**Kick-off: outdoor pole-mounted vacuum circuit breaker, 12 kV, 630 A**

Rural network operators want to replace pole-top switches that can't clear faults. We plan 1,000 breakers a year, at a works cost of at most 2,500 euros.

**Duty**
- 50 Hz; breaks 20 kA and carries it for 4 s; makes 50 kA peak.
- Withstands 42 kV for a minute and 75 kV impulse.
- 10,000 operations.
- Outdoors from -30 to +40 °C in full sun, IP67, polluted air: at least 25 mm of outside creepage per kV.
- An internal arc must vent away from the operator, who stands in front.

**Fit**
- Hangs under an 85 x 85 mm cross arm by clamps 400 mm apart, or stands on a bracket with M12 bolts on 388 x 428 mm.
- Line lugs have two M12 bolts 40 mm apart; phases are 275 mm apart. Earth lug M12.
- At most 1,300 mm over the terminals, 900 mm deep, 850 mm high when ready to hang.
- At most 180 kg, for the crews' pole hoists.

**Control**
- The separate controller supplies 24 V DC, at most 10 A. Closing must work from 85% of that voltage, tripping from 70%.
- Ready to close again within 10 s.
- Without supply, a hook stick must do everything, with at most 200 N.
- Without supply, it must still trip by itself on a short circuit. Feeders are rated 200, 400 or 600 A.
- The controller needs the phase currents on a 5 A scale, and an earth-fault signal.
- It shows whether it is open or closed, and whether it is ready to close.

**Our means**
We have sheet-metal, welding, machining, heat-treatment, painting, resin-casting and furnace shops. Regular suppliers cover foundry work, forging, stamping, extrusion, plastics, rubber, ceramics, springs, powder metal, cable and standard drives.

The designer's answer:

**1. What the brief loads**
- Current: a 20 mm copper rod has 314 mm², so 630 A is 2.0 A/mm². At 20 kA it carries 64 A/mm², which heats it by roughly 95 K in 4 s from 20 °C, and by 120 K if it starts at 90 °C.
- Contacts: a 50 kA peak tries to blow them apart with an estimated 950 N a pole.
- Creepage: 25 x 12 = 300 mm.
- Tank: sealed at 0 bar gauge, it reaches about 0.2 bar in the sun at full load.

**2. What surrounds the live parts**
The interrupters lie in one earthed tank filled with SF6 at zero gauge pressure.
- Oil would add 85 l x 0.87 = 74 kg to an estimated 162 kg, and break the 180 kg limit.
- Air needs about 120 mm for 75 kV. The pins at the rockers' upper ends reach 20 mm either side of each pole, so pole pitch grows to 160 mm and the inside of the tank from 454 to 600 mm. Tank, cover, levers and hanger then measure 924 mm, against 900 allowed.

SF6 is a strong greenhouse gas and some markets restrict it: with few exceptions, the EU bars it from new switchgear up to 24 kV from 2026. So the gas stays open. The buyer must say where the breakers will stand; for the EU, another gas and its clearances have to be worked out.

**3. Getting 275 mm phases out of a short tank**
Bushings can't leave upward, where the cross arm lies, so the poles lie flat and the bushings leave both sides. Straight bushings at 275 mm pitch would make the breaker about 1,060 mm deep. I set the poles 135 mm apart and lean the outer bushings 37 degrees. Depth is 805 mm, from the charging ring to the rear palm.

Each bushing is cast epoxy round its conductor, with silicone sheds. The straight one has about 335 mm of creepage over its sheds alone. It plugs into a louvred contact band and is clamped where its socket puts it.

**4. A tank that isn't a magnetic ring**
Mild steel between the bushing holes would close a magnetic path round each phase and heat up. The tank is welded from 3 mm stainless 304, with 4 mm doublers behind the bushing seats and a rib inside each side wall. Folded sheet serves the cost target: it needs no casting tool. The bursting disc, 110 mm bore and set at 0.6 bar, faces the rear.

**5. Contacts that stay shut at 50 kA**
The contacts are copper-chromium, 50 mm across, with a 9 mm gap. Slanted slots in the cups behind them create an axial field that keeps the arc diffuse. The contact spring has 171 N/mm. Squeezed 8 mm it gives 1,370 N as the contacts touch; after 3.6 mm of wipe, 1,990 N. With 3 mm worn away, 1,470 N remains, still above 950 N.

**6. One stored stroke for three poles**
Closing stores about 32 J: 18 J in the contact springs, 14 J in the opening spring. A solenoid doing that in 50 ms needs 640 W, or 27 A at 24 V before losses. The supply gives 10 A, and a hook stick can't replace a solenoid. A closing spring serves both drives. On a 22 mm crank it runs from 1,850 to 690 N over 44 mm, which is about 55 J.

One cam lifts one main shaft, whose cranks move all poles through cast-epoxy rods with 102 mm between their metal inserts. Three separate actuators would triple the assembly with the most parts. The rockers have arms of 76 and 40 mm, so 1,990 N at a contact is about 1,060 N in a rod.

**7. Charging by motor or by stick**
The spring needs at most 30 N m at the cam shaft.
- Motor: 5 N m x 8.46 x 0.92 = 39 N m. At 7.1 rpm, 184 degrees take 4.3 s.
- Stick: 50 degrees of lever turn the pawl carrier 30. At 264 mm, that is 30 x 30/50 / 0.264 = 68 N. Eight strokes charge it.

A freewheel separates the two. The drive pawl runs into a gap in the ratchet past dead centre, so the lever can't load the closing latch.

**8. Letting go with little force**
The main roller pushes the latch hook with about 1,600 N, only 10 mm off the latch's pivot. The tail is 100 mm long, so the trip shaft bars 160 N. A coil, the hand lever or an overcurrent magnet can turn it. The trip magnet is larger than the closing one because it must work from 70% voltage. An interlock bars closing while the breaker is closed. An M20 shock absorber rated 41 N m takes the opening blow.

**9. Measuring, and tripping without supply**
Three ring transformers sit round the right bushings, tapped for 200, 400 and 600 A. Three smaller rings on the left, in parallel, give the earth-fault signal. The currents of phases A and C pass through two laminated magnets that trip directly.

**10. Processes for 1,000 a year**
- Walls, plates and levers: laser and brake, so no tools. The side walls are punched, for their embossed beads.
- Cover: deep drawn from 2.5 mm steel. Drawing avoids gas-tight corner welds, and asks for generous corners.
- Clamp rings: six a breaker justify an aluminium die; they get 3 degrees of draft.
- Cam, ratchet, rockers, trip shaft: investment cast, then finished where they run or latch.
- Conductors, rod eyes, hanger bolts: forged, with drilled or reamed holes.
- Pole boxes, bushings, rods: epoxy gelled under pressure round their metal inserts.
- Interrupters: ceramic and metal parts, brazed in vacuum.

**11. Bought**
Motor, chain, freewheel, bearings, shock absorber, switches, relay, connectors, contact bands, bursting disc, O-rings and fasteners.

**12. Order of assembly**
1. Weld the tank, test it for leaks, paint it.
2. Fit the transformers and lay their leads while the tank is empty.
3. Build the poles in their boxes and lower them in.
4. Plug in and clamp the bushings; fit the shock absorber.
5. Build and wire the mechanism on the bench; pass its main shaft through the front window and bolt it on.
6. Pin the rods, hook in the opening spring, set gap and wipe.
7. Fit cover, lid, bursting disc, glands and levers; evacuate and fill inside a chamber, so that the walls bear no vacuum.
8. Fit rails and hanger.

**13. Check against the brief**
- Size: met. 1,164 mm over the palms, 805 deep, 750 high with the hanger bolts upright.
- Mass: to be weighed. The rating is 165 kg; my estimate with gas is 162, without the stiffer walls that a higher gas fill may need. Weigh the first one and correct the rating to that. The carrying rails are laid out for 1,800 N together, as the 180 kg limit is 1,766 N. 900 N in the middle of a rail's 437 mm grip is 98 N m. On steel 5 mm thick and 30 high that makes 131 MPa, against 235 at yield; 25 high, it would be 189.
- Cross arm, bracket, lugs, earth: met. The hanger bolts leave 88 mm for the 85 mm arm, and the clamps are 400 mm apart. The feet's slots lie on 388 x 428 mm. The palms, 275 mm apart, have 13 mm holes at 40 mm, and the earth boss is tapped M12.
- Creepage: met, 335 mm or more.
- Supply current: met while the motor runs, as trip coil 5.4 A plus motor 2.2 A is 7.6 A, or 8.9 A at -30 °C, where the coil has a fifth less resistance. With the motor's starting current: to be tested; if that exceeds the 3.3 A left beside the cold coil, the motor needs a current limiter.
- Ready within 10 s: met by calculation, 4.3 s.
- Hook-stick force: charging met by calculation, 68 N square to the lever and about 90 N straight down at the end of the stroke; opening and closing to be tested.
- Closing at 85% and tripping at 70% voltage: to be tested.
- Rated current, breaking, making, 4 s current, voltage withstand, 10,000 operations, temperature range, IP67: to be tested. Watch the closing shaft's notch, where the charged finger lands.
- Arc venting: the disc faces the rear; to be tested.
- Tripping without supply: partly missed. The magnets should trip from about 2.2 times the chosen tap, 1,320 A on the 600 A tap; to be tested. On the 200 A tap a transformer gives only 23 x 40/120 = 7.7 V, of which a magnet takes 6, so what leads and controller may take has to be worked out. Smaller overloads, and an earth fault on phase B alone, need the controller. Phase B must get a magnet too before release; its room at the trip shaft has to be worked out.
- Signals to the controller: the scale is met, as 600 A over 120 turns gives 5 A, and a separate earth-fault winding gives 1 A for 100 A. Their accuracy isn't shown; it has to be worked out with the magnets and the controller in circuit.
- Indication: partly missed. The mechanism drives two pointers. The position dial has an I above its tick for closed and an O below it for open, 28 mm high, engraved and filled with black enamel; the tick alone wouldn't say which side is which. The charge dial has no lettering yet, and must name its pointer's two positions before release. The charge pointer also crosses its tick about 70 degrees of cam shaft before the spring latches; it needs a drive that takes it across only past dead centre. The lettering waits for that drive, as with this one it would promise a charged spring too early.
- Cost: not costed; parts and hours have to be added up against the 2,500 euros before release. The folded tank, the single mechanism and the die-cast rings serve it.

Also open: there is no gas gauge, so nobody sees air replace leaked gas, and a surge could then flash over inside. Before release the tank needs a temperature-compensated gauge, and a fill that stays above atmospheric pressure at -30 °C, so that a leak shows; that means 0.21 bar at 20 °C and about 0.45 in the sun, so walls, lid, cover and disc have to be worked out for it, within the 18 kg left under the mass limit. Changing a transformer tap or reading the stroke counter means taking the breaker down and back to the chamber, to recover the gas before the cover comes off and to refill it afterwards: in the open, the pump's vacuum would crush the walls. Whether the operators can work that way must still be asked. None of the changes that this section calls for is in the model yet: it still has no trip magnet on phase B, a charge dial without lettering, the charge pointer that crosses its tick early, no gas gauge, and a tank and disc laid out for a fill at zero gauge pressure.

design.py (build123d, millimetres) builds the pieces and their assembly, and ends with product, the parts list, where each made piece names the folder of its shop programs. Its other words: bodies: what moves as one, the first standing still; joins: how the copies of a body hold; joints: a tree, each at 0 in the pose drawn; after: joints that move first; flexible: thin and springy; stops: copies that meet at the end of a range; loops: pins that close a linkage; couples: gears, screws, belts and cables; followers: pushed along until they touch; springs: their two ends; order: each copy with the way it comes from, and how far; show: about six seconds of the product at work; stands: false if it is held, hung or bolted down; mounted: what a wall, door or bench holds; along: threaded on before the wire is fixed; carries: the load of its use; yearly: how many are made in a year; spec: the ratings, loads, sizes and flows of such a product; drives: what moves each axis; tools: tool points with their payload; harnesses: wires and cables with their ends, holds and runs, cut to length; fills: oil, gas, sand, potting or vacuum in a vessel, not drawn. Part 1 of 8:

FILE: design.py
"""Outdoor pole-mounted vacuum circuit breaker, 12 kV, 630 A, 20 kA: open, closing spring discharged, hanger bolts folded."""
import math

from build123d import *


def polar(radius, angle):
    return Vector(radius * math.cos(math.radians(angle)), radius * math.sin(math.radians(angle)))


def heading(way):
    return math.degrees(math.atan2(way.Y, way.X))


# ---- Standard parts
PITCH = {3: 0.5, 4: 0.7, 5: 0.8, 6: 1, 8: 1.25, 10: 1.5, 12: 1.75, 16: 2, 20: 1.5}  # M20 is fine
TAP_DRILL = {3: 2.5, 4: 3.3, 5: 4.2, 6: 5, 8: 6.8, 10: 8.5, 12: 10.2, 20: 18.5}
DRILL_POINT, JIG_DRILL_POINT, TAP_ROOM = 140, 118, 2  # degrees; pitches of core hole under a blind thread
CLEAR = {3: 3.4, 4: 4.5, 5: 5.5, 6: 6.6, 8: 9, 10: 11, 12: 13.5, 16: 18}
HEXAGON = {4: (7, 2.8, 3.2), 5: (8, 3.5, 4.7), 6: (10, 4, 5.2), 8: (13, 5.3, 6.8), 10: (16, 6.4, 8.4), 12: (18, 7.5, 10.8), 16: (24, 10, 14.8)}  # flats, head, nut
WASHER = {4: (4.3, 9, 0.8), 5: (5.3, 10, 1), 6: (6.4, 12, 1.6), 8: (8.4, 16, 1.6), 10: (10.5, 20, 2), 12: (13, 24, 2.5), 16: (17, 30, 3)}  # bore, outside, thickness
LOCK_WASHER = {4: (4.1, 7.6, 0.9), 6: (6.1, 11.8, 1.6), 8: (8.1, 14.8, 2), 10: (10.2, 18.1, 2.2), 12: (12.2, 21.1, 2.5)}  # DIN 127 B
CAP_HEAD = {5: (8.5, 4), 6: (10, 5)}  # diameter, key
BUTTON_HEAD = {6: (10.5, 3.3, 4)}  # diameter, height, key
COUNTERSINK = 2.24  # across a countersunk head, in diameters
PAN_HEAD = {3: (5.6, 2.4), 4: (8, 3.1), 5: (9.5, 3.7)}  # diameter, height
E_CLIP = {4: (3.2, 7, 0.6), 6: (4, 9, 0.7), 8: (6, 12, 0.7), 10: (8, 16, 1), 12: (9, 18.5, 1.1)}  # by pin: groove, outside, thickness
BEARING = {6004: (20, 27, 42, 12), 6005: (25, 32, 47, 12), 1205: (25, 33, 52, 15)}  # bore, inner ring, outside, width
RUN = 0.05  # running play, off the shaft
END_PLAY = 0.2
PRESS, TIGHT, SEAT_K5 = 0.03, 0.02, 0.01  # interferences: of pins and bushes; of dowels and bearings' outer rings; of their inner rings
SQUEEZED = 0.8  # what is left of a flat rubber's thickness
CROWN, FORGED_EDGE = 1, 2  # the draft of a forged rod's end; radius
MILL_RADIUS = 2.7
EDGE_BREAK = 0.3  # of sheet too large or too limp for the tumbler: its open cut edges are brushed before it is coated
DRAW_RADIUS = 2  # inside radius of drawn cups, in thicknesses
CONICAL_WASHER = {6: (6.4, 14, 1.5), 8: (8.4, 18, 2), 10: (10.5, 23, 2.5)}  # DIN 6796, pressed flat
NEEDLE_BEARING_BORE = 10  # shaft diameter, inside the needles
NEEDLE_BEARING_OD = 14  # outside diameter, once pressed in
NEEDLE_BEARING_L = 10  # width
NEEDLE_BEARING_NEEDLE = 1.5  # needle diameter
NEEDLE_BEARING_N = 18  # needles
NEEDLE_BEARING_WALL = 0.5  # cup wall
RACE_H6 = 0.005  # the pin in a needle bearing is so much under size
SEALING_RING, BONDED_SEAL = (8.2, 14, 1), (4.1, 8, 1)
CIRCLIP = (41, 49.5, 1.75)  # DIN 472 for a bore of 47, in its groove: inside, outside, thickness
STUD_COLLAR, STUD_COLLAR_H = 3, 1  # how much wider the foot of a flanged weld stud is
CLINCH_NUT = (5.4, 0.9, 7.9, 2)  # M4: shank and its length, body and its height

# ---- Tank
TANK_X, TANK_Y, TANK_R, WALL = 250, 230, 8, 3  # half width, half depth, corner, sheet
TANK_BOTTOM, TANK_TOP = 55, 450
RIM_W, RIM_T, BAND_H = 36, 6, 25
FLOOR_Z = TANK_BOTTOM + WALL
WALL_H = TANK_TOP - RIM_T - FLOOR_Z
SEAM_X = 205  # where the side walls' flanges meet the end walls; the seams are dressed flush under the cover's gasket
BEAD_Z, BEAD_L, BEAD_W, BEAD_H = (317, 357), 350, 12, 3
WALL_RIB_Z, WALL_RIB_W = 290, 40
WINDOW_AT, WINDOW_W, WINDOW_H = (122, 323), 146, 126  # passes the main shaft with its cranks
FOOT_X, FOOT_W, FOOT_L, FOOT_T = 168, 42, 508, 4
FOOT_SLOT_X, FOOT_SLOT_Y, FOOT_SLOT = 194, 214, (32, 14)
BOSS_D = 20
EARTH_Y, EARTH_Z, EARTH_D, EARTH_L, EARTH_THREAD = -208, 72, 32, 28, 19  # for an M12 bolt and a cable lug
VENT_AT, VENT_BORE, VENT_D, VENT_T, VENT_FOIL = Vector(-30, 265), 110, 164, 8, 0.5  # the bursting disc, on the rear wall
VENT_GROOVE, VENT_STUDS = (119, 127, 2.3), [polar(72, a) for a in range(0, 360, 60)]  # for a cord of 3: bore, outside, depth

# ---- Lid
GASKET_SHEET, LID_T, STRIP_T, STRIP_W = 6, 3, 5, 36
GASKET_T, GASKET_W, GASKET_EYE, GASKET_SPACER_D, GASKET_SPACER_BORE = SQUEEZED * GASKET_SHEET, 8, 28, 16, 12
LID_X, LID_Y = 252, 232
STRIP_JOINT, UPSTAND_END, UPSTAND_H = 58, 22, 23
LID_STUD_X, LID_STUD_Y, SIDE_STUD_Y, END_STUD_X = 238, 217, 78, 80
LID_STUDS = [(sx * x, sy * y) for x, y in ((LID_STUD_X, SIDE_STUD_Y), (LID_STUD_X, LID_STUD_Y), (END_STUD_X, LID_STUD_Y)) for sx, sy in ((1, 1), (-1, -1), (1, -1), (-1, 1))]
STRIP_Z = TANK_TOP + GASKET_T + LID_T
HOOK_W, HOOK_T, HOOK_H, HOOK_FOOT, HOOK_TAB = 30, 2.5, 72, 14, 44

# ---- Carrying rails
RAIL_X, RAIL_Y, RAIL_Z, RAIL_W, RAIL_T = 405, 216, 400, 30, 5  # RAIL_Y: inside of the legs
RAIL_BOLT_X, STAY_Z, STAY_TOP = 278, 262, Vector(350, 402)
RAIL_BOSS_D, RAIL_BOSS_L, RAIL_BOSS_FLAT, RAIL_THREAD = 25, 40, 11, 15
STAY = STAY_TOP - Vector(RAIL_BOLT_X, STAY_Z)

# ---- Hanger, for a cross arm of 85 x 85
BRIDGE_X, BRIDGE_FRONT, BRIDGE_REAR, BRIDGE_Z, BRIDGE_LIP, HANGER_T = 105, -296, 268, 537, 24, 4
BRIDGE_WINDOW = (144, -175, 98)  # width, from, to
END_PLATE_Y, END_PLATE_Z, END_PLATE_TOP, END_PLATE_FOOT, END_PLATE_LIP = 254, 420, 99, 79, 20
HANGER_BOLT_X, HANGER_BOLT_Z = 65, 435
HANGER_BOSS_L = END_PLATE_Y - HANGER_T - TANK_Y - WALL
BOSS_RELIEF_D, BOSS_RELIEF_L = 13, 4
SADDLE_Y, SADDLE_L, SADDLE_W, SADDLE_H = (-275, 125), 138, 34, 50
SWING_X, SWING_Z, SWING_D, SWING_L, SWING_PLAIN, SWING_EYE, SWING_EYE_W = 52, 570, 16, 180, 28, 32, 24
DROOP_RIGHT, DROOP_LEFT = 12, 20
SWING_NUTS = ((52, 70), (34, 78), (56, 80), (56, 80))  # washer and lock nut along each bolt
CLAMP_W, CLAMP_T, CLAMP_AT, CLAMP_BACK, CLAMP_KNEE, CLAMP_TIP, CLAMP_BEND = 48, 8, 26, 20, 132, 45, 12
HOOK_PIN_D, HOOK_PIN_HOLE, HOOK_PIN_OUT, HOOK_THREAD = 10, 10.5, 50, 34
HOOK_SHANK, HOOK_BENDS = HOOK_PIN_OUT + SADDLE_W / 2 - 2, ((15, -50, 10), (18, 140, 20))  # radius, angle, and the straight that follows

# ---- Mechanism cover and controls; places on the front are (x, z)
COVER_Z, COVER_W, COVER_H, COVER_R, COVER_EDGE, COVER_T = 246, 424, 284, 42, 20, 2.5
COVER_FRONT, COVER_BACK = -447, -TANK_Y - GASKET_T
FLANGE_W, FLANGE_H, FLANGE_R, FLANGE_ROOT = 490, 340, 68, 8
COVER_STUDS = [(x, s * 160) for s in (1, -1) for x in (-134, 0, 134)] + [(s * 234, z) for s in (1, -1) for z in (-115, 0, 115)]
CHARGE_AT, POINTER_AT, FLAG_AT, HAND_AT = Vector(-134, 292), Vector(134, 292), Vector(-34, 184), Vector(43, 177)
GLANDS = [CHARGE_AT, POINTER_AT, FLAG_AT, HAND_AT]
GLAND_D, GLAND_T, GLAND_HUB, GLAND_L = 70, 5, 26, 15
GLAND_STUDS = [polar(27, a) for a in (90, 210, 330)]
GLAND_FLOAT = 1  # its holes are so much wider, so that the shaft centres it
GLAND_BORE = 14.2  # the bushes carry the shaft; the gland may tilt one degree on it as the cover breathes
FACE_GROOVE, SHAFT_GROOVE, SHAFT_SEAL_AT = (29.2, 35.8, 1.9), (18.2, 3.4), 7  # for cords of 2.5: bore, outside, depth; outside, width
SEAL_LEAD, SEAL_LEAD_D, SEAL_LEAD_R = 15, 13, 2  # the O-ring's lead-in to ISO 3601-2: angle, small end, radius of its edge
LEVER_W, LEVER_T, POINTER_T, SHAFT_FLATS, RING_WIRE = 24, 6, 2, 10, 6
CHARGE_LEVER_L, CHARGE_LEVER_ANGLE, CHARGE_JOG, CHARGE_RING = 264, 164, (92, 118, 18), 62  # jog: from, to, forward
LEVER_BEND, CHARGE_HUB_L = 12, 22
CHARGE_FLATS, CHARGE_HUB_CORNER, DRIVE_PLAY = 12, 3, 0.1
HAND_LEVER_L, HAND_JOG, HAND_RING = 132, (20, 32, 28), 54
TAG_L, TAG_W, TAG_T, TAG_X = 56, 24, 1, 63
RIVET_D, RIVET_HOLE, RIVET_HEAD, TAG_RIVETS = 2, 2.1, (3.5, 1.2), [Vector(x, 0) for x in (-20, 20)]  # clear of the lever's bend
TAG_SEATS = [Vector(TAG_X, 0, LEVER_T), Vector(-TAG_X, 0, LEVER_T + HAND_JOG[2])]
POSITION_DIAL_AT, POSITION_DIAL, CHARGE_DIAL_AT, CHARGE_DIAL, TICK, TICK_MARGIN = Vector(39, 271), (116, 70), Vector(-15, 126), (148, 25), 0.3, 2
MARK_H, MARK_W, MARK_UP, MARK_LEFT = 28, 4, 33, 18  # the position dial's I and O: height, stroke, and how far above or below the tick and left of the middle
POINTER_L, POINTER_ANGLE, FLAG_L, FLAG_ANGLE = 96, 209, 72, 254
POINTER_HUB, POINTER_W, POINTER_NECK, ARROW_L, ARROW_W, POINTER_JOG = 22, 14, 7, 16, 18, (36, 44, -9)
VALVE_AT, PLUG_AT, PORT_D, PORT_L = (78, -349), Vector(-162, 145), 28, 9
SOCKET_AT, SOCKET_PAD, SOCKET_PAD_T, SOCKET_FLANGE, SOCKET_HOLES, SOCKET_BORE = (-116, -394), 62, 10, 56, 44, 38
SOCKET_GASKET_T, SOCKET_BACK, SOCKET_PINS = 1.5, 14, [polar(r, k * 360 / n) for r, n in ((4, 3), (10, 9), (16, 14)) for k in range(n)]
SOCKET_SEAT, SOCKET_THREAD = SOCKET_PAD_T + SQUEEZED * SOCKET_GASKET_T, 7
BOX_Y, BOX_Z, BOX_W, BOX_OUT, BOX_H, BOX_T, BOX_LIP = -333, 180, 124, 82, 142, 1.5, 22
BOX_SCREWS, ROOF_SLOPE, ROOF_EAVE = ((12, 24), (12, 122)), 8, 6
BOX_GLAND_X = BOX_OUT / 2 + 8
BOX_GASKET_T, BOX_GAP, BOX_GASKET_OUT, BOX_BASE_Z = 4, 2.8, 3, 5  # the foam, free and squeezed; how far it reaches past the hood
BOX_BASE_W = BOX_W - 2 * (BOX_T + CLINCH_NUT[3])
FEED_Z, FEED_T, FEED_SPIGOT = 50, 8, 6  # the gas-tight feedthrough, above the box's floor
FEED_PIN_D, FEED_PIN_OUT, FEED_WAIST, SOLDER_CUP = 4, 8, (3, 6), (2.5, 5)  # waist and cup: diameter, length
FEED_PINS = [polar(13, 270 + s * (k + 0.5) * 45) for s in (-1, 1) for k in range(4)]  # four lead to the shorting block, four back
FEED_IN, FEED_OUT = -FEED_SPIGOT - FEED_PIN_OUT, FEED_T + FEED_PIN_OUT

# ---- Bushings; lengths are x in the breaker
RATED_KV, RATED_AMPS = 12, 630
POLE_Z, POLE_PITCH, PALM_PITCH = 157, 135, 275
POLE_Y = (-POLE_PITCH, 0, POLE_PITCH)
ROD_D, ROD_END = 20, 140  # inner end
PALM_FROM, PALM_END, PALM_W, PALM_T, PALM_HOLES, PALM_HOLE = 502, 582, 40, 8, (522, 562), 13  # lugs for M12
SEAT_HOLE, STUB_R, STUB_GAP = 80, 37.5, 5  # the stub stands clear of the wall's hole and of the pole's box
DOUBLER_W, DOUBLER_T, DOUBLER_R, DOUBLER_HOLE, PLUG_WELD, PLUG_WELD_ANGLE = 424, 4, 40, 86, 10, 11
DOUBLER_X = TANK_X - WALL - DOUBLER_T
COLLAR_R, COLLAR_T = 58, 14
KEYWAY_R, KEYWAY_W, KEYWAY_PLAY = 54, 5, 0.5  # two ribs of the clamp ring keep the bushing from turning
ROOT_R, NECK_R, TIP_R, SKIN = 46, 30, 22, 3
KNEE_X, SPLAY = 315, 37
STRAIGHT_SHEDS = (318, 327, 23, 468)  # neck, first shed, pitch, tip
ANGLED_SHEDS = (28, 38, 25.5, 194)  # the same, from the knee
SHED_R = (51, 50, 48, 46, 44, 42)
CLAMP_RING_R, CLAMP_RING_BORE, CLAMP_RING_T, EAR_R, SKIRT_H, DIE_DRAFT = 66, 96, 8, 13, 12, 3
SKIRT_R, COLLAR_PAD_BORE, COLLAR_PAD_T, RING_GATE = COLLAR_R + 3, CLAMP_RING_BORE, 6, (12, 2)
RING_SEAT = COLLAR_T + SQUEEZED * COLLAR_PAD_T
RING_BOLTS = [polar(82, a) for a in (90, 230, 310)]
RING_HOLE = 13  # until its ring is tightened, a bushing floats 2 each way and takes its place from its socket
CT_BORE, CT_R, CT_W, CT_LUG, CT_LUG_T, CT_RESIN, CT_COPPER = 40, 66.5, 46, 76, 8, 3, 2.5
CT_TURNS, CT_TAPS, CT_AMPS = 120, (200, 400, 600), 5  # all turns give 23 V, of which a release takes 6 as it picks up
CT_OUTLET_D, CT_OUTLET_Z, CT_OUTLET_WAY = 7, 20, 60  # where the leads leave the resin, on the rim
ZERO_R, ZERO_W, ZERO_COPPER, ZERO_TURNS, ZERO_AMPS = 63, 34, 2, 100, 1  # the zero-sequence transformer, 100 A to 1 A
ZERO_LUGS = [Vector(sx * POLE_PITCH / 2, sy * 72) for sx in (1, -1) for sy in (1, -1)]
ZERO_OUTLET_WAY, ZERO_LINK_W, ZERO_LINK_T = 135, 6, 1
ZERO_LINKS = [Vector(0, s * (CT_BORE + ZERO_R) / 2, CT_RESIN - ZERO_LINK_T) for s in (1, -1)]

# ---- Poles; lengths are x in the breaker
CASE_X, CASE_Y, CASE_END, CASE_SIDE, CASE_BELOW, CASE_ABOVE = 177, 55, 14, 5, 57, 83
CASE_LEG_X, BASE_W, BASE_H, BASE_T, BASE_STUD_X, BASE_END = 62, 64, 24, 5, 188, 10
BASE_WINDOW_W, BASE_WINDOWS = 22, ((-142, 52), (0, 84), (142, 52))  # middle and length; they lie where the channel is bent least
INSERT_D, INSERT_L, INSERT_THREAD, SLEEVE_D, SLEEVE_FLANGE, SLEEVE_FLANGE_T = 14, 22, 15, 11, 16, 1.5
CASE_IN, CASE_HOLE, INSERT_WAIST, SLEEVE_EDGE = CASE_X - CASE_END, 25.5, (8, 12), 0.8
BOTTLE_MID, CERAMIC_L, CERAMIC_R, CERAMIC_BORE = 50.5, 58, 42, 36
SHIELD_T, SEAL_CUP_H, SEAL_CUP_T, SEAL_CUP_R, SEAL_CUP_HOLE = 1, 10, 1.5, 40, 14
BOTTLE_HALF = SHIELD_T + CERAMIC_L + SEAL_CUP_H
GAP, CONTACT_R, CONTACT_T, CUP_H, STEM_R, STEM_FLAT, SPIGOT_R, SPIGOT_L = 9, 25, 4, 16, 11, 10, 8, 6
STEM_SEAT = GAP / 2 + CONTACT_T + CUP_H
CUP_BORE, CUP_SLOTS, SLOT_W, SLOT_SLOPE, SLOT_Z, SLOT_ROOT = 38, 6, 1.5, 20, 4, 13  # the root is a slot's floor, from the axis
MOUTH_W, MOUTH_DEPTH, MOUTH_Y = 3, 1.3, -7.5  # a groove where a slot leaves the rim: the finger ends 1 thick
SLIT_W, SLIT_ROOT = 2, 12
CONTACT_STEP, SUPPORT_BORE, SUPPORT_D, SUPPORT_VENT = 1, 16, 22, (2, 4, 0)
BELLOWS_L, BELLOWS_D, BELLOWS_BORE, GUIDE_L, GUIDE_FLANGE, GUIDE_RELIEF, GUIDE_GATE = 36, 38, 29, 22, 44, 0.8, (4, 2)
STEM_END, STEM_THREAD, STEM_FLAT_L = -50, 23, 65
ARC_SHIELD = [(CERAMIC_BORE - 6.5, 32), (CERAMIC_BORE - 3.5, 32), (CERAMIC_BORE - 3.5, SHIELD_T / 2), (SEAL_CUP_R, SHIELD_T / 2)]  # radius and height, from hole to rim
END_SHIELD = [(22, -SHIELD_T / 2), (CERAMIC_BORE - 3, -SHIELD_T / 2), (CERAMIC_BORE - 3, -13)]
BELLOWS_SHIELD = [(STEM_R, SHIELD_T / 2), (BELLOWS_D / 2 + 2.5, SHIELD_T / 2), (BELLOWS_D / 2 + 2.5, -16)]  # 7.5 clear of the arc shield
SEAL_CUP = [(SEAL_CUP_HOLE, SEAL_CUP_H - SEAL_CUP_T / 2), (SEAL_CUP_R - SEAL_CUP_T / 2, SEAL_CUP_H - SEAL_CUP_T / 2), (SEAL_CUP_R - SEAL_CUP_T / 2, 0)]
GETTER = (48, 58, 0.8)
TERMINAL_R, FIXED_TERMINAL_X, LINK_TERMINAL_X, BAND_FROM, BAND_L, BAND_T = 30, 136, -129, 142, 13, 2
BAND_STRIP, BAND_EDGE, BAND_WAIST, BAND_BITE = 0.7, 1.5, 4, 0.2
TERMINAL_SCREWS, SCREW_SEAT_X, TERMINAL_THREAD = [polar(23.5, a) for a in (45, 135, 270)], 172, 16
PLUG_BORE, PLUG_DEPTH, BAND_SEAT = ROD_D + 2, CASE_IN - ROD_END + 2, ROD_D + 2 * BAND_T  # the rod may lie 2 deeper
CAP_D, CAP_T, CAP_BORE, CAP_PLAY, CAP_DRAFT, CAP_GATE = 76, 2, ROD_D + 0.5, 0.3, 0.6, (4, 1.2)
CAP_L = CASE_X - BAND_FROM - BAND_L - 0.5
LINK_W, LINK_T, LINK_FOIL, LINK_DROP, LINK_BOLT, LINK_THREAD = 40, 8, 0.2, 45, Vector(0, 20), 17
LINK_ENDS, LINK_SCREWS = (-14, 32), [Vector(s * 13, -24) for s in (1, -1)]  # the heights at which it ends, on the clamp and on the terminal
STEM_CLAMP_T, STEM_CLAMP_BELOW, STEM_CLAMP_ABOVE, STEM_CLAMP_R, STEM_CLAMP_SLIT, PINCH_AT = 16, 31, 29, 4, 2, 17
STEM_NUT_D, STEM_NUT_FLATS, STEM_NUT_T = 38, 34, 6
BRACKET_T, BRACKET_IN, BRACKET_BEND = 5, 35, 7.5
LINK_TERMINAL_L = CASE_IN - BRACKET_T + LINK_TERMINAL_X
FORK_GAP, FORK_T, EYE_W, PIN_D, PIVOT_D = 22.4, 6, 22, 10, 12
FORK_W = FORK_GAP + 2 * FORK_T
CONTACT_SPRING = dict(wire=6.3, outer=37.5, active_coils=3, free_length=47)  # 1370 N as the contacts meet, against a blow-off of 950; 1990 N closed, 1470 N when 3 worn
CONTACT_SPRING_L, THRUST_RING_T, STEM_EYE_D, SPRING_SPIGOT_D, SPRING_SPIGOT_L = 39, 4, 19, 24, 3
WIPE, WIPE_ROOM, STEM_SLOT = 3.6, 6, 14  # the rocker goes on after the contacts meet
SPRING_SEAT = PIN_D / 2 + THRUST_RING_T + CONTACT_SPRING_L  # from the stem's pin
STEM_PIN_X = STEM_END - STEM_NUT_T - SPRING_SEAT
STEM_EYE_TAIL, STEM_EYE_SHOULDER, STEM_EYE_RUN_OUT, STEM_EYE_END = 12, SPRING_SEAT - SPRING_SPIGOT_L - 6, 4, SPRING_SEAT + STEM_NUT_T + 20
ROCKER_SHORT, ROCKER_LONG, ROCKER_ANGLE, STEM_FORK_W = 40, 76, 104, 54
ROCKER_W, ROCKER_BORE, ROCKER_BUSH_L, ROCKER_GATE = 2 * BRACKET_IN - 1, 14, 15, (19, 24, 3)
ROCKER_AT = Vector(STEM_PIN_X + (GAP + WIPE) / 2, POLE_Z + ROCKER_SHORT)
ROCKER_TOP = ROCKER_AT + polar(ROCKER_LONG, ROCKER_ANGLE)

# ---- Main shaft, rods, opening spring and buffer
MAIN_AT, MAIN_D, MAIN_SWING, MAIN_REAR = Vector(120, 350), 30, 36, 203
MAIN_FLOAT, MAIN_LEAD, MAIN_TIP, BEARING_CUP_D = 3, 4, 224, 66  # the rear journal slides in its bearing, and has a tapered end
CRANK_R, CRANK_ANGLE, OPENING_ANGLE, OPENING_Y, BUFFER_Y = 50, 139, 252, -207, 180
CRANKS = [(y, CRANK_ANGLE) for y in POLE_Y] + [(OPENING_Y, OPENING_ANGLE), (BUFFER_Y, 0)]
CRANK_PIN = MAIN_AT + polar(CRANK_R, CRANK_ANGLE)
DRIVE_ROD = ROCKER_TOP - CRANK_PIN
ROD_SEAT, ROD_HEAD_D, ROD_HEAD_L, ROD_WAIST = 30, 32, 36, 24  # the seat is an insert's face, from the pin
ROD_RIBS, RIB_D, RIB_T, RIB_PITCH = 7, 36, 5, 11
ROD_EYE, ROD_EYE_W, ROD_EYE_L, ROD_EYE_PLAIN, ROD_THREAD, ROD_NUT_T = 28, 21, 50, 18, 12, 6
ROD_INSERT_D, ROD_INSERT_L, ROD_INSERT_THREAD, ROD_INSERT_OUT = 18, 33, 25, 0.5
OPENING_SPRING = dict(wire=4.5, outer=32, active_coils=18, free_length=135)  # 300 N open, 630 N closed
OPENING_PIN = MAIN_AT + polar(CRANK_R, OPENING_ANGLE)
OPENING_POST, OPENING_HOOK = OPENING_PIN - Vector(148, 0), (PIN_D + OPENING_SPRING["wire"]) / 2
OPENING_SPRING_L = (OPENING_PIN - OPENING_POST).length + 2 * OPENING_HOOK
BUFFER_D, BUFFER_PITCH, BUFFER_L, BUFFER_STROKE, BUFFER_ROD, BUFFER_CAP, BUFFER_CAP_H = 20, PITCH[20], 79, 12.5, 6.3, 15, 7
BUFFER_ROLLER, BUFFER_USED, BUFFER_BRACKET_Z, BUFFER_BRACKET_T, BUFFER_NUT_T = 32, 11.5, 290, 10, 6
BUFFER_STAY_W, BUFFER_STAY_DEEP, BUFFER_STAY_VENT = 50, 25, 8
BUFFER_STAY_H = BUFFER_BRACKET_Z - BUFFER_BRACKET_T - FLOOR_Z
STOP_COLLAR_D, STOP_COLLAR_L, STOP_COLLAR_BORE, STOP_COLLAR_THREAD = 26, 30, 16, 20
BUFFER_X, BUFFER_TOP = MAIN_AT.X + CRANK_R, MAIN_AT.Y - BUFFER_ROLLER / 2
BUFFER_Z = BUFFER_TOP - 10 - BUFFER_STROKE + BUFFER_USED
DRYER_AT, DRYER_STUDS, DRYER_T = Vector(-60, 385), 110, 3

# ---- Mechanism; a level is the distance forward of the rear plate's inner face
STAND_OFF, PLATE_T, SPAN = 26, 5, 100
MECH_Y = -TANK_Y - STAND_OFF - PLATE_T
FACE = SPAN + PLATE_T
NOSE_LEVEL = MECH_Y - COVER_FRONT + GLAND_L + 2  # where levers and pointers sit on their shafts, clear of the breathing cover
PLATE_W, PLATE_H, PLATE_R = 396, 266, 36
MOUNTS = [Vector(-170, 350), Vector(-165, 142), Vector(130, 130), Vector(94, 220)]
PILLARS = [Vector(-136, 126), Vector(189, 202), Vector(182, 345), Vector(-182, 262)]
SHAFT_D, JOURNAL_D, BUSH_D, BUSH_L, BUSH_FLANGE, HUB_R, POST_D, POST_PIN = 16, 14, 20, 14, 3, 13, 18, 12
SHAFT_REAR, SHOULDERS = BUSH_FLANGE - BUSH_L, (BUSH_FLANGE + END_PLAY, SPAN - BUSH_FLANGE - END_PLAY)
CAM_AT, CAM_D, CAM_RISE, CAM_DROP, CHARGED = Vector(52, 299), 20, (192, 302), 345, 188
ROLLER_ARM, ROLLER_ANGLE, ROLLER_R, LEVER_BOSS, OVERTRAVEL = 70, 237, 12, 21, 2
CAM_SPARE = 0.6  # degrees of the main shaft: the cam clears the open roller by so much, and lifts it so far past the hook
LEVER_LEVEL, CATCH_LEVEL, CAM_LEVEL, FINGER_LEVEL, CARRIER_LEVEL, RATCHET_LEVEL, LINK_LEVEL = 4, 13.5, 21.6, 44, 54.5, 63, 73.5
ARM_LEVEL, PADDLE_LEVEL, WHEEL_LEVEL, TAPPET_LEVEL, GEAR_LEVEL, CRANK_LEVEL, SPRING_LEVEL = 78, 70, 83, 54, 112, 117, 154
THIN, THICK, HEAVY, LINK_BAR = 8, 10, 12, 4  # thicknesses of levers and links
THROW, THROW_HUB, THROW_EYE, ANCHOR_AT, SPRING_PIN = 22, 16, 12, Vector(-172, 200), 14
SPOOL_D, SPOOL_NECK, SPOOL_GROOVE, SPOOL_LEVEL = 26, 20, 9, SPRING_LEVEL - ROCKER_BUSH_L / 2
SPRING_WAY = heading(ANCHOR_AT - CAM_AT)
THROW_PIN = CAM_AT + polar(THROW, SPRING_WAY)
CLOSING_SPRING = dict(wire=7.5, outer=48, active_coils=18, free_length=221)  # 690 N discharged, 1850 N charged: 55 J, of which closing stores 32
RETURN_SPRING = dict(wire=0.8, outer=8, active_coils=18, free_length=29)
LEVER_SPRING = dict(wire=1.4, outer=11, active_coils=33, free_length=65)
STIFF_SPRING = dict(wire=1.6, outer=11, active_coils=28, free_length=60)
LIFTING_SPRING = dict(STIFF_SPRING, active_coils=32, free_length=68)  # 44 to 98 N: it lifts the charging lever with twice what that weighs
RETURN_L, LEVER_RETURN_L, PEG_D, PEG_NECK, STOUT_PEG_D, STOUT_PEG_NECK = 36, 80, 4, 2.8, 6, 3.8
LEVER_HOOK, STIFF_HOOK = ((STOUT_PEG_NECK + spring["wire"]) / 2 for spring in (LEVER_SPRING, STIFF_SPRING))
LEVER_SPRING_L, STIFF_SPRING_L = LEVER_RETURN_L + 2 * LEVER_HOOK, LEVER_RETURN_L + 2 * STIFF_HOOK
CLOSING_HOOK, ANCHOR_HOOK = ((neck + CLOSING_SPRING["wire"]) / 2 for neck in (SPOOL_NECK, SPRING_PIN))
RETURN_HOOK = (PEG_NECK + RETURN_SPRING["wire"]) / 2
CLOSING_SPRING_L, RETURN_SPRING_L = (THROW_PIN - ANCHOR_AT).length + CLOSING_HOOK + ANCHOR_HOOK, RETURN_L + 2 * RETURN_HOOK
NOTCH_CORNER = 0.5
HALF_TURN, HALF_GAP, HALF_CUT = 25, 0.5, 1  # a half shaft's turn from barring to free; its axis off the tip's path; its flat past the axis
FINGER_R, CLOSE_WAY, FLYWHEEL_R, FLYWHEEL_HUB, FLYWHEEL_SLOT = 71, 262, 62, 32, 18
CLOSE_AT = CAM_AT + polar(FINGER_R + HALF_GAP, CLOSE_WAY)
LATCH_AT, LATCH_SWING, TAIL_R, TRIP_WAY, TRIP_LEAN = Vector(181, 290), 7, 100, 234, 12
CATCH_AT, CATCH_DROP, CATCH_EYE, CATCH_T, HEEL_GAP = LATCH_AT + polar(21, 164), 14, 9.5, 6, 0.4  # the hook on the latch
LATCH_LEVEL, LATCH_HUB, LATCH_STOP, LATCH_STOP_R = CATCH_LEVEL + CATCH_T + END_PLAY, 20, 104, 33
LATCH_SPIGOT = 10  # of its post, in the rear plate
LATCH_SPARE = 0.8  # degrees that the tail goes back past the trip shaft
CATCH_FACE = 20  # the roller's push, 1600 N, passes 2 under the hook's pin and 10 over the latch's post
TRIP_AT = LATCH_AT + polar(TAIL_R + HALF_GAP, TRIP_WAY)
CLOSE_CORNER = 3  # the finger lands on the closing shaft with 0.2 J, at each charge
CLOSE_NOTCH = (FINGER_LEVEL - CLOSE_CORNER, THICK + 2 * CLOSE_CORNER, CLOSE_WAY - 180 - HALF_TURN, CLOSE_CORNER)  # level, width, the way it faces, corner
TRIP_NOTCH = (LATCH_LEVEL - 1, THIN + 2, TRIP_WAY - 180 - HALF_TURN + TRIP_LEAN, NOTCH_CORNER)
PADDLE_HUB, PADDLE_R, PADDLE_ROOT = 24, 4, 1.5
OVERCURRENT_LEVEL, OVERCURRENT_PADDLE_LEVEL, OVERCURRENT_WAYS = 33, 30.5, (114, 44)  # the ways in which the two releases push
OVERCURRENT_ARMS = [polar(23, way - 90) for way in OVERCURRENT_WAYS]
CLOSE_ARMS, TRIP_ARMS = (polar(28, 258), polar(34, 328)), (polar(26, 90), polar(26, 0))  # for the plunger, for the spring
REST_D, REST_L, REST_R, REST_SLEEVE = 6, 30, 22, (5.6, 10, 8)  # the pins on which the paddles rest, and their rubber sleeves
REST_PINS = [at + Vector(REST_R, -PADDLE_R - REST_SLEEVE[1] / 2).rotate(Axis.Z, way) for at, way in ((CLOSE_AT, heading(CLOSE_ARMS[1])), (TRIP_AT, -TRIP_LEAN))]
TRIP_SWING, TRIP_STOP_R, TRIP_STOP_D, TRIP_STOP_THREAD = 26, 18, 12, 9  # a third sleeve catches the trip shaft as a release flings it on
TRIP_STOP_AT = TRIP_AT + Vector(TRIP_STOP_R, PADDLE_R + REST_SLEEVE[1] / 2).rotate(Axis.Z, TRIP_SWING - TRIP_LEAN)
TAPPET_PEG_D, TAPPET_PEGS = 8, [HAND_AT + Vector(-14.5, 31), HAND_AT + polar(102, 1)]
HAND_SWING, CHARGE_SWING, STOP_R, STOP_D = 15, 50, 26, 14
HAND_STOP, CHARGE_STOP, HUB_PIN = 270, 176, 30  # the ways to the stop pins, and of the small cross pins
RATCHET_R, RATCHET_ROOT, RATCHET_TEETH, RATCHET_HUB, RATCHET_BOSS, RATCHET_FILLET = 40, 35.5, 30, 30, 34, 0.5
RATCHET_GAP, RATCHET_LANE, DRIVE_PAWL_T = (96, 130), 3.5, 6  # the angles between which the drive pawl finds no tooth; the width that keeps all its teeth
DRIVE_PAWL_LEVEL = RATCHET_LEVEL + THICK - DRIVE_PAWL_T
CARRIER_PIN, CARRIER_PEG, DRIVE_TOOTH, HOLD_TOOTH = CAM_AT + polar(52, 252), CAM_AT + polar(47, 335), 285.5, 180
PAWL_PEG = CARRIER_PEG + polar(RETURN_L, 232)  # so far out that the teeth clear the pawl's body
ARM_PIN, ARM_PEG = CHARGE_AT + polar(32, 240), CHARGE_AT + polar(27, 355)
HOLD_AT = CAM_AT + polar(82, 127)
HOLD_PEG = HOLD_AT - Vector(20, 0)
CHAIN_PITCH, CHAIN_LINKS, CHAIN_ROLLER, SMALL_TEETH, LARGE_TEETH, TOOTH_W = 9.525, 46, 6.35, 13, 30, 5.3  # ISO 606 06B-1
CHAIN_CENTRES, CHAIN_WAY, FREEWHEEL = 113.5, 168, (20, 47, 14)  # the chain is 0.5 longer than its way
LAY_AT = CAM_AT + polar(CHAIN_CENTRES, CHAIN_WAY)
MODULE, PINION_TEETH, WHEEL_TEETH, BACKLASH, MOTOR_WAY = 1.5, 18, 66, 0.1, 160
MOTOR_AT = LAY_AT + polar(MODULE * (PINION_TEETH + WHEEL_TEETH) / 2, MOTOR_WAY)
MOTOR_D, MOTOR_L, MOTOR_BOSS, MOTOR_SHAFT, MOTOR_FLAT, MOTOR_AMPS = 52, 118, 28, 12, 5, 2.2
MOTOR_SCREWS = [polar(22, a) for a in (45, 135, 225, 315)]
FLAG_PIN, ECCENTRIC, FLAG_LEVEL, FLAG_LINK_T = FLAG_AT + polar(16, -52), 6, -19.5, 3
ECCENTRIC_PIN = CAM_AT + polar(ECCENTRIC, heading(FLAG_PIN - CAM_AT))
FLAG_LINK_LEVEL = FLAG_LEVEL - END_PLAY - FLAG_LINK_T
TELL_PIN, TELL_LEVEL = MAIN_AT + polar(32, heading(POINTER_AT - MAIN_AT) - MAIN_SWING / 2), 111.2
AUX_LEVEL, AUX_HOLES, AUX_REACH = 130, 60, 21
AUX_NECK, AUX_SHAFT, AUX_FLAT, AUX_SHOULDER, AUX_THREAD, AUX_LEVER_T, AUX_SLOT = 12, 8, 3, -1, 8, 2, (10, 6.2)
AUX_END = AUX_SHOULDER - AUX_LEVER_T + END_PLAY
LIMIT_WAY, LIMIT_DWELL, LIMIT_HOLES = 36, 70, (Vector(-5.15, -11.1), Vector(5.15, 11.1))
LIMIT_AT, LIMIT_SLOTS, LIMIT_SETTING, LIMIT_PLATE_T = CAM_AT + polar(45, LIMIT_WAY), (Vector(0, -20), Vector(0, 20)), 3, 6
MAIN_HOUSING_D, MAIN_HOUSING_L, CAM_HOUSING_D, ANCHOR_D, SPRING_POST_D, PILLAR_THREAD = 56, 17, 52, 25, 22, 16
NOSE_THREAD, POINTER_THREAD, CAM_HEAD, CAM_HUB, CAM_HUB_L, CAM_ROOT = 13, 12, 25, 30, 16, 0.8
PINION_HUB, WHEEL_HUB, WHEEL_HOLE, WHEEL_HOLES = 22, 28, 20, [polar(30, a) for a in range(0, 360, 60)]
CHAIN_WHEEL_HUB, CHAIN_WHEEL_LIP, CHAIN_WHEEL_LIP_T, SPROCKET_HUB, SPROCKET_L, FREEWHEEL_SPACER_D = 62, 42, 2, 28, 18, 26
KEY_W, KEY_DEPTH = 6, 3.5  # DIN 6885
HAND_HOLE_AT, HAND_HOLE = Vector(-105, 200), (76, 72, 12)
REAR_WINDOW_AT, REAR_WINDOW, CHAIN_WINDOW_AT, CHAIN_WINDOW = Vector(-18, 256), (68, 92, 12), Vector(-36, 280), (92, 44, 12)
LOCK_SPAN, LOCK_WAY, LOCK_LEVEL, LOCK_T, LOCK_PIVOT, LOCK_HUB = 34, 6, 33, 6, 8, 18  # the interlock's post, from the closing shaft
LOCK_NOSE, LOCK_NOSE_WAY, LOCK_SWING, LOCK_GAP, LOCK_FOOT, LUG_R = 30, 230, 16, 0.5, (22, 3), 19
LOCK_AT, LOCK_TAIL = CLOSE_AT + polar(LOCK_SPAN, LOCK_WAY), MAIN_AT + polar(ROLLER_ARM, ROLLER_ANGLE) + polar(ROLLER_R - 1 + PADDLE_R, 195)
COUNTER_WAY, COUNTER_LEVEL, COUNTER_SWING, COUNTER_CASE, COUNTER_HOLES = 314, 126, 45, (26, 24, 34), (8, 26)
COUNTER_AT, COUNTER_PIN = MAIN_AT + polar(67, COUNTER_WAY), MAIN_AT + polar(40, COUNTER_WAY - MAIN_SWING / 2)
COUNTER_BRACKET_T, COUNTER_BRACKET_W, COUNTER_FOOT, COUNTER_FEET = 2, 30, 18, [Vector(25, y) for y in (8, -8)]

# Spring pins through hub and shaft: diameter, level, angle
MAIN_LEVER_PIN, TELL_TALE_PIN, FLAG_ARM_PIN = (8, LEVER_LEVEL + FORK_W / 2, 90), (3, TELL_LEVEL + THIN / 2, HUB_PIN), (3, FLAG_LEVEL + THIN / 2, HUB_PIN)
CHARGING_PIN, SPROCKET_PIN, GEAR_PIN = (5, ARM_LEVEL + THICK / 2, 90), (5, WHEEL_LEVEL - 5, 90), (5, GEAR_LEVEL + 1.5 * THICK, 90)
TAPPET_PIN, PADDLE_PIN, LUG_PIN = ((4, z, HUB_PIN) for z in (TAPPET_LEVEL + THIN / 2, PADDLE_LEVEL + HEAVY / 2, LOCK_LEVEL + THIN / 2))
CAM_PIN, FINGER_PIN = (6, CAM_LEVEL - CAM_HUB_L / 2, 90), (6, FINGER_LEVEL + THICK / 2, CLOSE_WAY - 180)
RATCHET_PIN, SPRING_CRANK_PIN = (6, RATCHET_LEVEL + 1.5 * THICK, 90), (6, CRANK_LEVEL + HEAVY / 2, SPRING_WAY + 90)
CAM_SHAFT_PINS = [CAM_PIN, FINGER_PIN, RATCHET_PIN, SPRING_CRANK_PIN]
CHAIN_LEVEL = WHEEL_LEVEL + FREEWHEEL[2] / 2

BUSHED = [CHARGE_AT, HAND_AT, FLAG_AT, CLOSE_AT, TRIP_AT, LAY_AT]  # shafts that run in both plates
RETURNS = {  # return springs: the peg on the moving part, the way to the fixed peg, the level
    "charging lever": (ARM_PEG, 310, 94),
    "hand lever left": (HAND_AT + polar(40, HAND_STOP - HAND_SWING), 180, 68),
    "hand lever right": (HAND_AT + polar(40, HAND_STOP + HAND_SWING), 8, 68),
    "closing shaft": (CLOSE_AT + CLOSE_ARMS[1], 275, 91),
    "trip shaft": (TRIP_AT + TRIP_ARMS[1].rotate(Axis.Z, -TRIP_LEAN), 300, 91),
    "holding pawl": (HOLD_PEG, 270, 78.5),
    "latch": (LATCH_AT + polar(82, TRIP_WAY - 10), 160, LATCH_LEVEL - 14),
    "latch hook": (CATCH_AT + Vector(-11, -44), 168, LATCH_LEVEL - 14),
    "drive pawl": (PAWL_PEG, heading(CARRIER_PEG - PAWL_PEG), 78.5),
    "interlock": (LOCK_AT + polar(22, 272), 185, LOCK_LEVEL - 7),
}
CENTRING = ["hand lever left", "hand lever right"]
STIFF_RETURNS = [*CENTRING, "latch hook"]
LIGHT_RETURNS = [name for name in RETURNS if name not in ("charging lever", "latch", *STIFF_RETURNS)]
FIXED_PEGS = {name: peg + polar(RETURN_L if name in LIGHT_RETURNS else LEVER_RETURN_L, way) for name, (peg, way, _) in RETURNS.items()}

# ---- Releases: two shunt and two overcurrent magnets, with push pins alike; z is the way of the push, from the middle of a shunt yoke
COIL_ARM, COIL_REACH, COIL_STROKE = 21, 49, 10  # the first 3 of the stroke are free, so that the plunger strikes
YOKE_L, YOKE_W, YOKE_TIP, YOKE_T, YOKE_HOLES = 38, 27, 13, 3, 16
SHUNT_D, SHUNT_AXIS = 36, 22  # the bobbin, and its axis over the yoke's base
TRIP_D, TRIP_AXIS, TRIP_YOKE_W, TRIP_ARM, TRIP_REACH = 41, 24.5, 32, 24, 50.5  # the trip magnet is larger than the closing one, round the same core and plunger
PLUNGER_D, PLUNGER_L, TUBE_D, CORE_L, CORE_SPIGOT = 12, 22, 14, 13, 8
CONE_D, CONE_L, CONE_ANGLE, CONE_GAP = 10.5, 4, 60, 0.2  # the gap keeps the plunger from sticking
PUSH_PIN_D, PUSH_PIN_L, PUSH_PIN_SEAT, SPRING_POCKET_D, SPRING_POCKET_L = 4, 55, 15, 5.5, 13
BOBBIN_BARREL, BOBBIN_T, BOBBIN_NOSE, BOBBIN_DRAFT, BOBBIN_RIM = 16.4, 1.2, 1, 0.6, 0.3
YOKE_IN = YOKE_L / 2 - YOKE_T
CORE_FACE, BOBBIN_L = YOKE_IN - CORE_L, 2 * YOKE_IN - END_PLAY
WINDING_L, PLUNGER_NOSE = BOBBIN_L - 2 * (BOBBIN_T + BOBBIN_NOSE), CORE_FACE - COIL_STROKE + CONE_L
PLUNGER_SPRING, PLUNGER_SPRING_L = dict(wire=0.4, outer=5.2, active_coils=14, free_length=25), CORE_FACE + SPRING_POCKET_L - PLUNGER_NOSE
SHUNT_AMPS, TRIP_AMPS = 3.7, 5.4  # of the closing and the trip coil, at 24 V, for 50 ms
SHUNT_WINDING = dict(turns=900, wire=0.5)  # 6.5 ohms: it closes from 85% of the supply
TRIP_WINDING = dict(turns=810, wire=0.6)  # 4.5 ohms: it trips from 70% of the supply, to IEC 62271-1
OVERCURRENT_WINDING = dict(turns=126, wire=1.32)  # rated 5 A; the armature starts at 7 A, and trips the breaker from about 11 A, 2.2 times the current of the transformer's tap
STACK_T, STACK_LEG, STACK_BACK, STACK_WINDOW_W, STACK_WINDOW_L = 20, 8, 9, 10, 34  # the laminated E of an overcurrent magnet
ARMATURE_W, ARMATURE_GAP, WEDGE_NOSE, WEDGE_L, WEDGE_SEAT = 16, 0.5, 7, 11, 8
STACK_SPACER_L, STACK_SPACER_THREAD = OVERCURRENT_LEVEL - STACK_T / 2, 12
STACK_IN, STACK_FRONT = ARMATURE_W / 2 + STACK_WINDOW_W, YOKE_L / 2 - STACK_BACK
STACK_END, STACK_COIL = STACK_FRONT - STACK_WINDOW_L - ARMATURE_GAP - COIL_STROKE - STACK_LEG, STACK_FRONT - STACK_WINDOW_L / 2
STACK_HOLES = [Vector(STACK_FRONT + STACK_BACK / 2, -STACK_IN - STACK_LEG / 2), Vector(STACK_END + STACK_LEG / 2, STACK_IN + STACK_LEG / 2)]  # ahead, and to the left
ARMATURE_SPRING = dict(wire=0.5, outer=5.2, active_coils=24, free_length=43)  # its 4 N set the current at which the armature starts
STACK_POCKET_L, ARMATURE_POCKET_L = 10, 7  # the spring's pockets in the E and in the T
SPRING_POCKET_POINT = SPRING_POCKET_D / 2 / math.tan(math.radians(JIG_DRILL_POINT / 2))
ARMATURE_SPRING_Z, ARMATURE_SPRING_L = PLUNGER_NOSE - ARMATURE_POCKET_L, ARMATURE_POCKET_L + COIL_STROKE + STACK_POCKET_L
FRONT_COILS = [(CLOSE_AT + Vector(-COIL_REACH, -COIL_ARM), 0), (TRIP_AT + Vector(TRIP_REACH, TRIP_ARM), 180)]  # place, and the way of the push
REAR_COILS = [(TRIP_AT + Vector(-COIL_REACH, -COIL_ARM).rotate(Axis.Z, way), way) for way in OVERCURRENT_WAYS]
RELEASES = {"closing coil": (*FRONT_COILS[0], SPAN - SHUNT_AXIS), "trip coil": (*FRONT_COILS[1], SPAN - TRIP_AXIS),
            "overcurrent coil A": (*REAR_COILS[0], OVERCURRENT_LEVEL), "overcurrent coil C": (*REAR_COILS[1], OVERCURRENT_LEVEL)}

# ---- Wiring
TERMINALS_AT, TERMINAL_WAYS, TEST_WAYS, TERMINAL_PITCH, TERMINAL_ROW, TERMINAL_FACE, TERMINAL_FOOT = Vector(120, 172), 14, 4, 7.62, 5, 8, 6
TERMINAL_HOLES, TEST_HOLES = ((ways + 1.2) * TERMINAL_PITCH for ways in (TERMINAL_WAYS, TEST_WAYS))
TEST_Z, LUG_T, CABLE_GLAND_BORE, CABLE_GLAND_H = 110, 0.8, 12, 23
CABLE_SEAL_D, CABLE_SEAL_Z, CABLE_SEAL_L, CABLE_SEAL_GRIP = 16, 9, 8, 1
WALL_GROMMET, PLATE_GROMMET = (20, 12, WALL), (10, 6, PLATE_T)  # hole, bore, panel
WIRE_HOLE_AT, WIRE_WINDOW, COIL_GROMMETS = Vector(-105, 214), (76, 44, 12), [Vector(-18, 234), Vector(143, 270)]
HEADER_AT, HEADER_WAYS, HEADER_PITCH, HEADER_W, HEADER_H = Vector(-105, 176), 12, 5.08, 18, 20  # where the tank's wires plug into the mechanism
HEADER_HOLES, HEADER_FOOT, HEADER_MOUTH, HEADER_ENTRY = (HEADER_WAYS + 2) * HEADER_PITCH, 4, (15.4, 8), 6
LACING_D, LACING_L, LACING_H, LACING_R = 5, 290, 12, 7.5
SIDE_LACING, FRONT_LACING, STAR_AT = (-10, 275), (55, 235), (190, 272)  # middles along the wall, and heights
BAR_CLIP_BORE, BAR_CLIP_T, BAR_CLIP_MOUTH, FRONT_CLIP_PITCH = 10, 1.5, 4.4, 110
BAR_CLIP_SPAN = (LACING_D + BAR_CLIP_BORE) / 2 + BAR_CLIP_T
STAR_LUG = STUD_COLLAR_H + HEXAGON[6][2]  # the earth lug lies between two nuts
TIE_HOLE, TIE_SPAN = 5, 12

FRONT_TIES = {  # place, and the way of the bundle
    "trunk": (Vector(124, 236), 100), "middle": (Vector(72, 250), 180), "left": (Vector(12, 250), 180), "hand_hole": (Vector(-92, 248), 230),
    "current_right": (Vector(38, 203), 0), "current_left": (Vector(-44, 205), 0),
}
CLIP_AT, CLIP_WAY, COVER_CLIP = Vector(56, 127), 170, (196, 138)  # on the front plate; on the cover's left wall: height, level
DOCK_AT, DOCK_CASE, DOCK_NOSE, DOCK_HOLES, DOCK_FOOT, DOCK_FLOAT = Vector(-14, 152), (40, 30, 38), (31, 21, 14), 52, 3, 1.5  # the connector between cover and mechanism
COVER_LEVEL = MECH_Y - COVER_FRONT - COVER_T
FEED_NOTCH = (32, 36, 6)  # in the front plate's edge: the feedthrough's wires pass it as the cover goes on
GUARD_AT, GUARD_CASE, GUARD_HOLES = Vector(-171, 233), (28, 30, 30), 38  # the transformers' protector
GUARD_TABS = [Vector(x, y) for x in (-6, 6) for y in (-9, 0, 9)]
CLIP_BORE, CLIP_W, CLIP_T, CLIP_HOLE_AT = 12, 10, 1.3, 13
REAR_TIES = {"rear": (Vector(-100, 252), 90), "rear_left": (Vector(-48, 134), 0), "rear_right": (Vector(36, 128), 0), "rear_top": (Vector(112, 168), 10),
             "rear_guard": (Vector(-138, 149), 150)}
AUX_SCREWS = [(x, z) for z in range(7, 40, 8) for x in (-12, 12)]
RELAY_AT, RELAY_CASE, RELAY_HOLES, RELAY_FOOT = Vector(169, 252), (28, 21.5, 36), 38, 2
RELAY_TABS = [Vector(x, y) for x, y in ((-9, 5), (0, 5), (9, 5), (-5, -5), (5, -5))]  # common, break, make, and the coil's two

LOW, HIGH = (Align.CENTER, Align.CENTER, Align.MIN), (Align.CENTER, Align.CENTER, Align.MAX)


# ---- Sketches and features that many pieces share
def outline(*points, plane=Plane.XY):
    with BuildSketch(plane) as sketch:
        with BuildLine():
            Polyline(*points, close=True)
        make_face()
    return sketch.sketch


def half_section(*points):
    """Radius and height, to be revolved about z."""
    return outline(*points, plane=Plane.XZ)


def stepped(start, *steps, bore=0):
    """Half section of a turned piece: from start, each step is a diameter and where it ends."""
    points, z = [(bore / 2, start)], start
    for d, end in steps:
        points += [(d / 2, z), (d / 2, end)]
        z = end
    return half_section(*points, (bore / 2, z))


def folded(points, t, radius, plane=Plane.XY):
    """Edge view of sheet whose middle runs through the points, with that inside radius at each bend."""
    points = [Vector(p) for p in points]
    ways = [(b - a).normalized() for a, b in zip(points, points[1:])]
    normals = [Vector(-w.Y, w.X) for w in ways]
    mitres = [normals[0], *((a + b) / (1 + a.dot(b)) for a, b in zip(normals, normals[1:])), normals[-1]]
    left, right = ([p + m * (side * t / 2) for p, m in zip(points, mitres)] for side in (1, -1))
    with BuildSketch(plane) as sketch:
        with BuildLine():
            Polyline(*right, *left[::-1], close=True)
        make_face()
        for k in range(1, len(points) - 1):
            inner, outer = (left, right) if ways[k - 1].cross(ways[k]).Z > 0 else (right, left)
            for corner, r in ((inner[k], radius), (outer[k], radius + t)):
                fillet(sketch.vertices().sort_by_distance(corner)[0], r)
    return sketch.sketch


def arms(*chains):
    """Outline of a lever: each chain is a row of eyes (centre, radius) joined by their tangents."""
    with BuildSketch() as sketch:
        for chain in chains:
            eyes = [(Vector(centre), r) for centre, r in chain]
            for (a, ra), (b, rb) in zip(eyes, eyes[1:]):
                way, spread = heading(b - a), math.degrees(math.acos((ra - rb) / (b - a).length))
                with BuildLine():
                    Line(a + polar(ra, way - spread), b + polar(rb, way - spread))
                    ThreePointArc(b + polar(rb, way - spread), b + polar(rb, way), b + polar(rb, way + spread))
                    Line(b + polar(rb, way + spread), a + polar(ra, way + spread))
                    ThreePointArc(a + polar(ra, way + spread), a - polar(ra, way), a + polar(ra, way - spread))
                make_face()
    return sketch.sketch


def panel(w, h, r=0, at=(0, 0), plane=Plane.XY, turn=0):
    with BuildSketch(plane) as sketch:
        with Locations(at):
            if r == h / 2:
                SlotOverall(w, h, rotation=turn)
            elif r:
                RectangleRounded(w, h, r, rotation=turn)
            else:
                Rectangle(w, h, rotation=turn)
    return sketch.sketch


def discs(d, points=((0, 0),), plane=Plane.XY):
    with BuildSketch(plane) as sketch:
        with Locations(*points):
            Circle(d / 2)
    return sketch.sketch


def flatted(d, above, below=None, plane=Plane.XY):
    """A circle with a flat so far above its centre, and perhaps another below."""
    below = below or d
    with BuildSketch(plane) as sketch:
        Circle(d / 2)
        with Locations((0, (above - below) / 2)):
            Rectangle(2 * d, above + below, mode=Mode.INTERSECT)
    return sketch.sketch


def hexagon(flats, plane=Plane.XY):
    with BuildSketch(plane) as sketch:
        RegularPolygon(flats / 2, 6, major_radius=False)
    return sketch.sketch


def level(z):
    return Plane.XY.offset(z)


def pierce(sketch):
    extrude(sketch, 1000, both=True, mode=Mode.SUBTRACT)
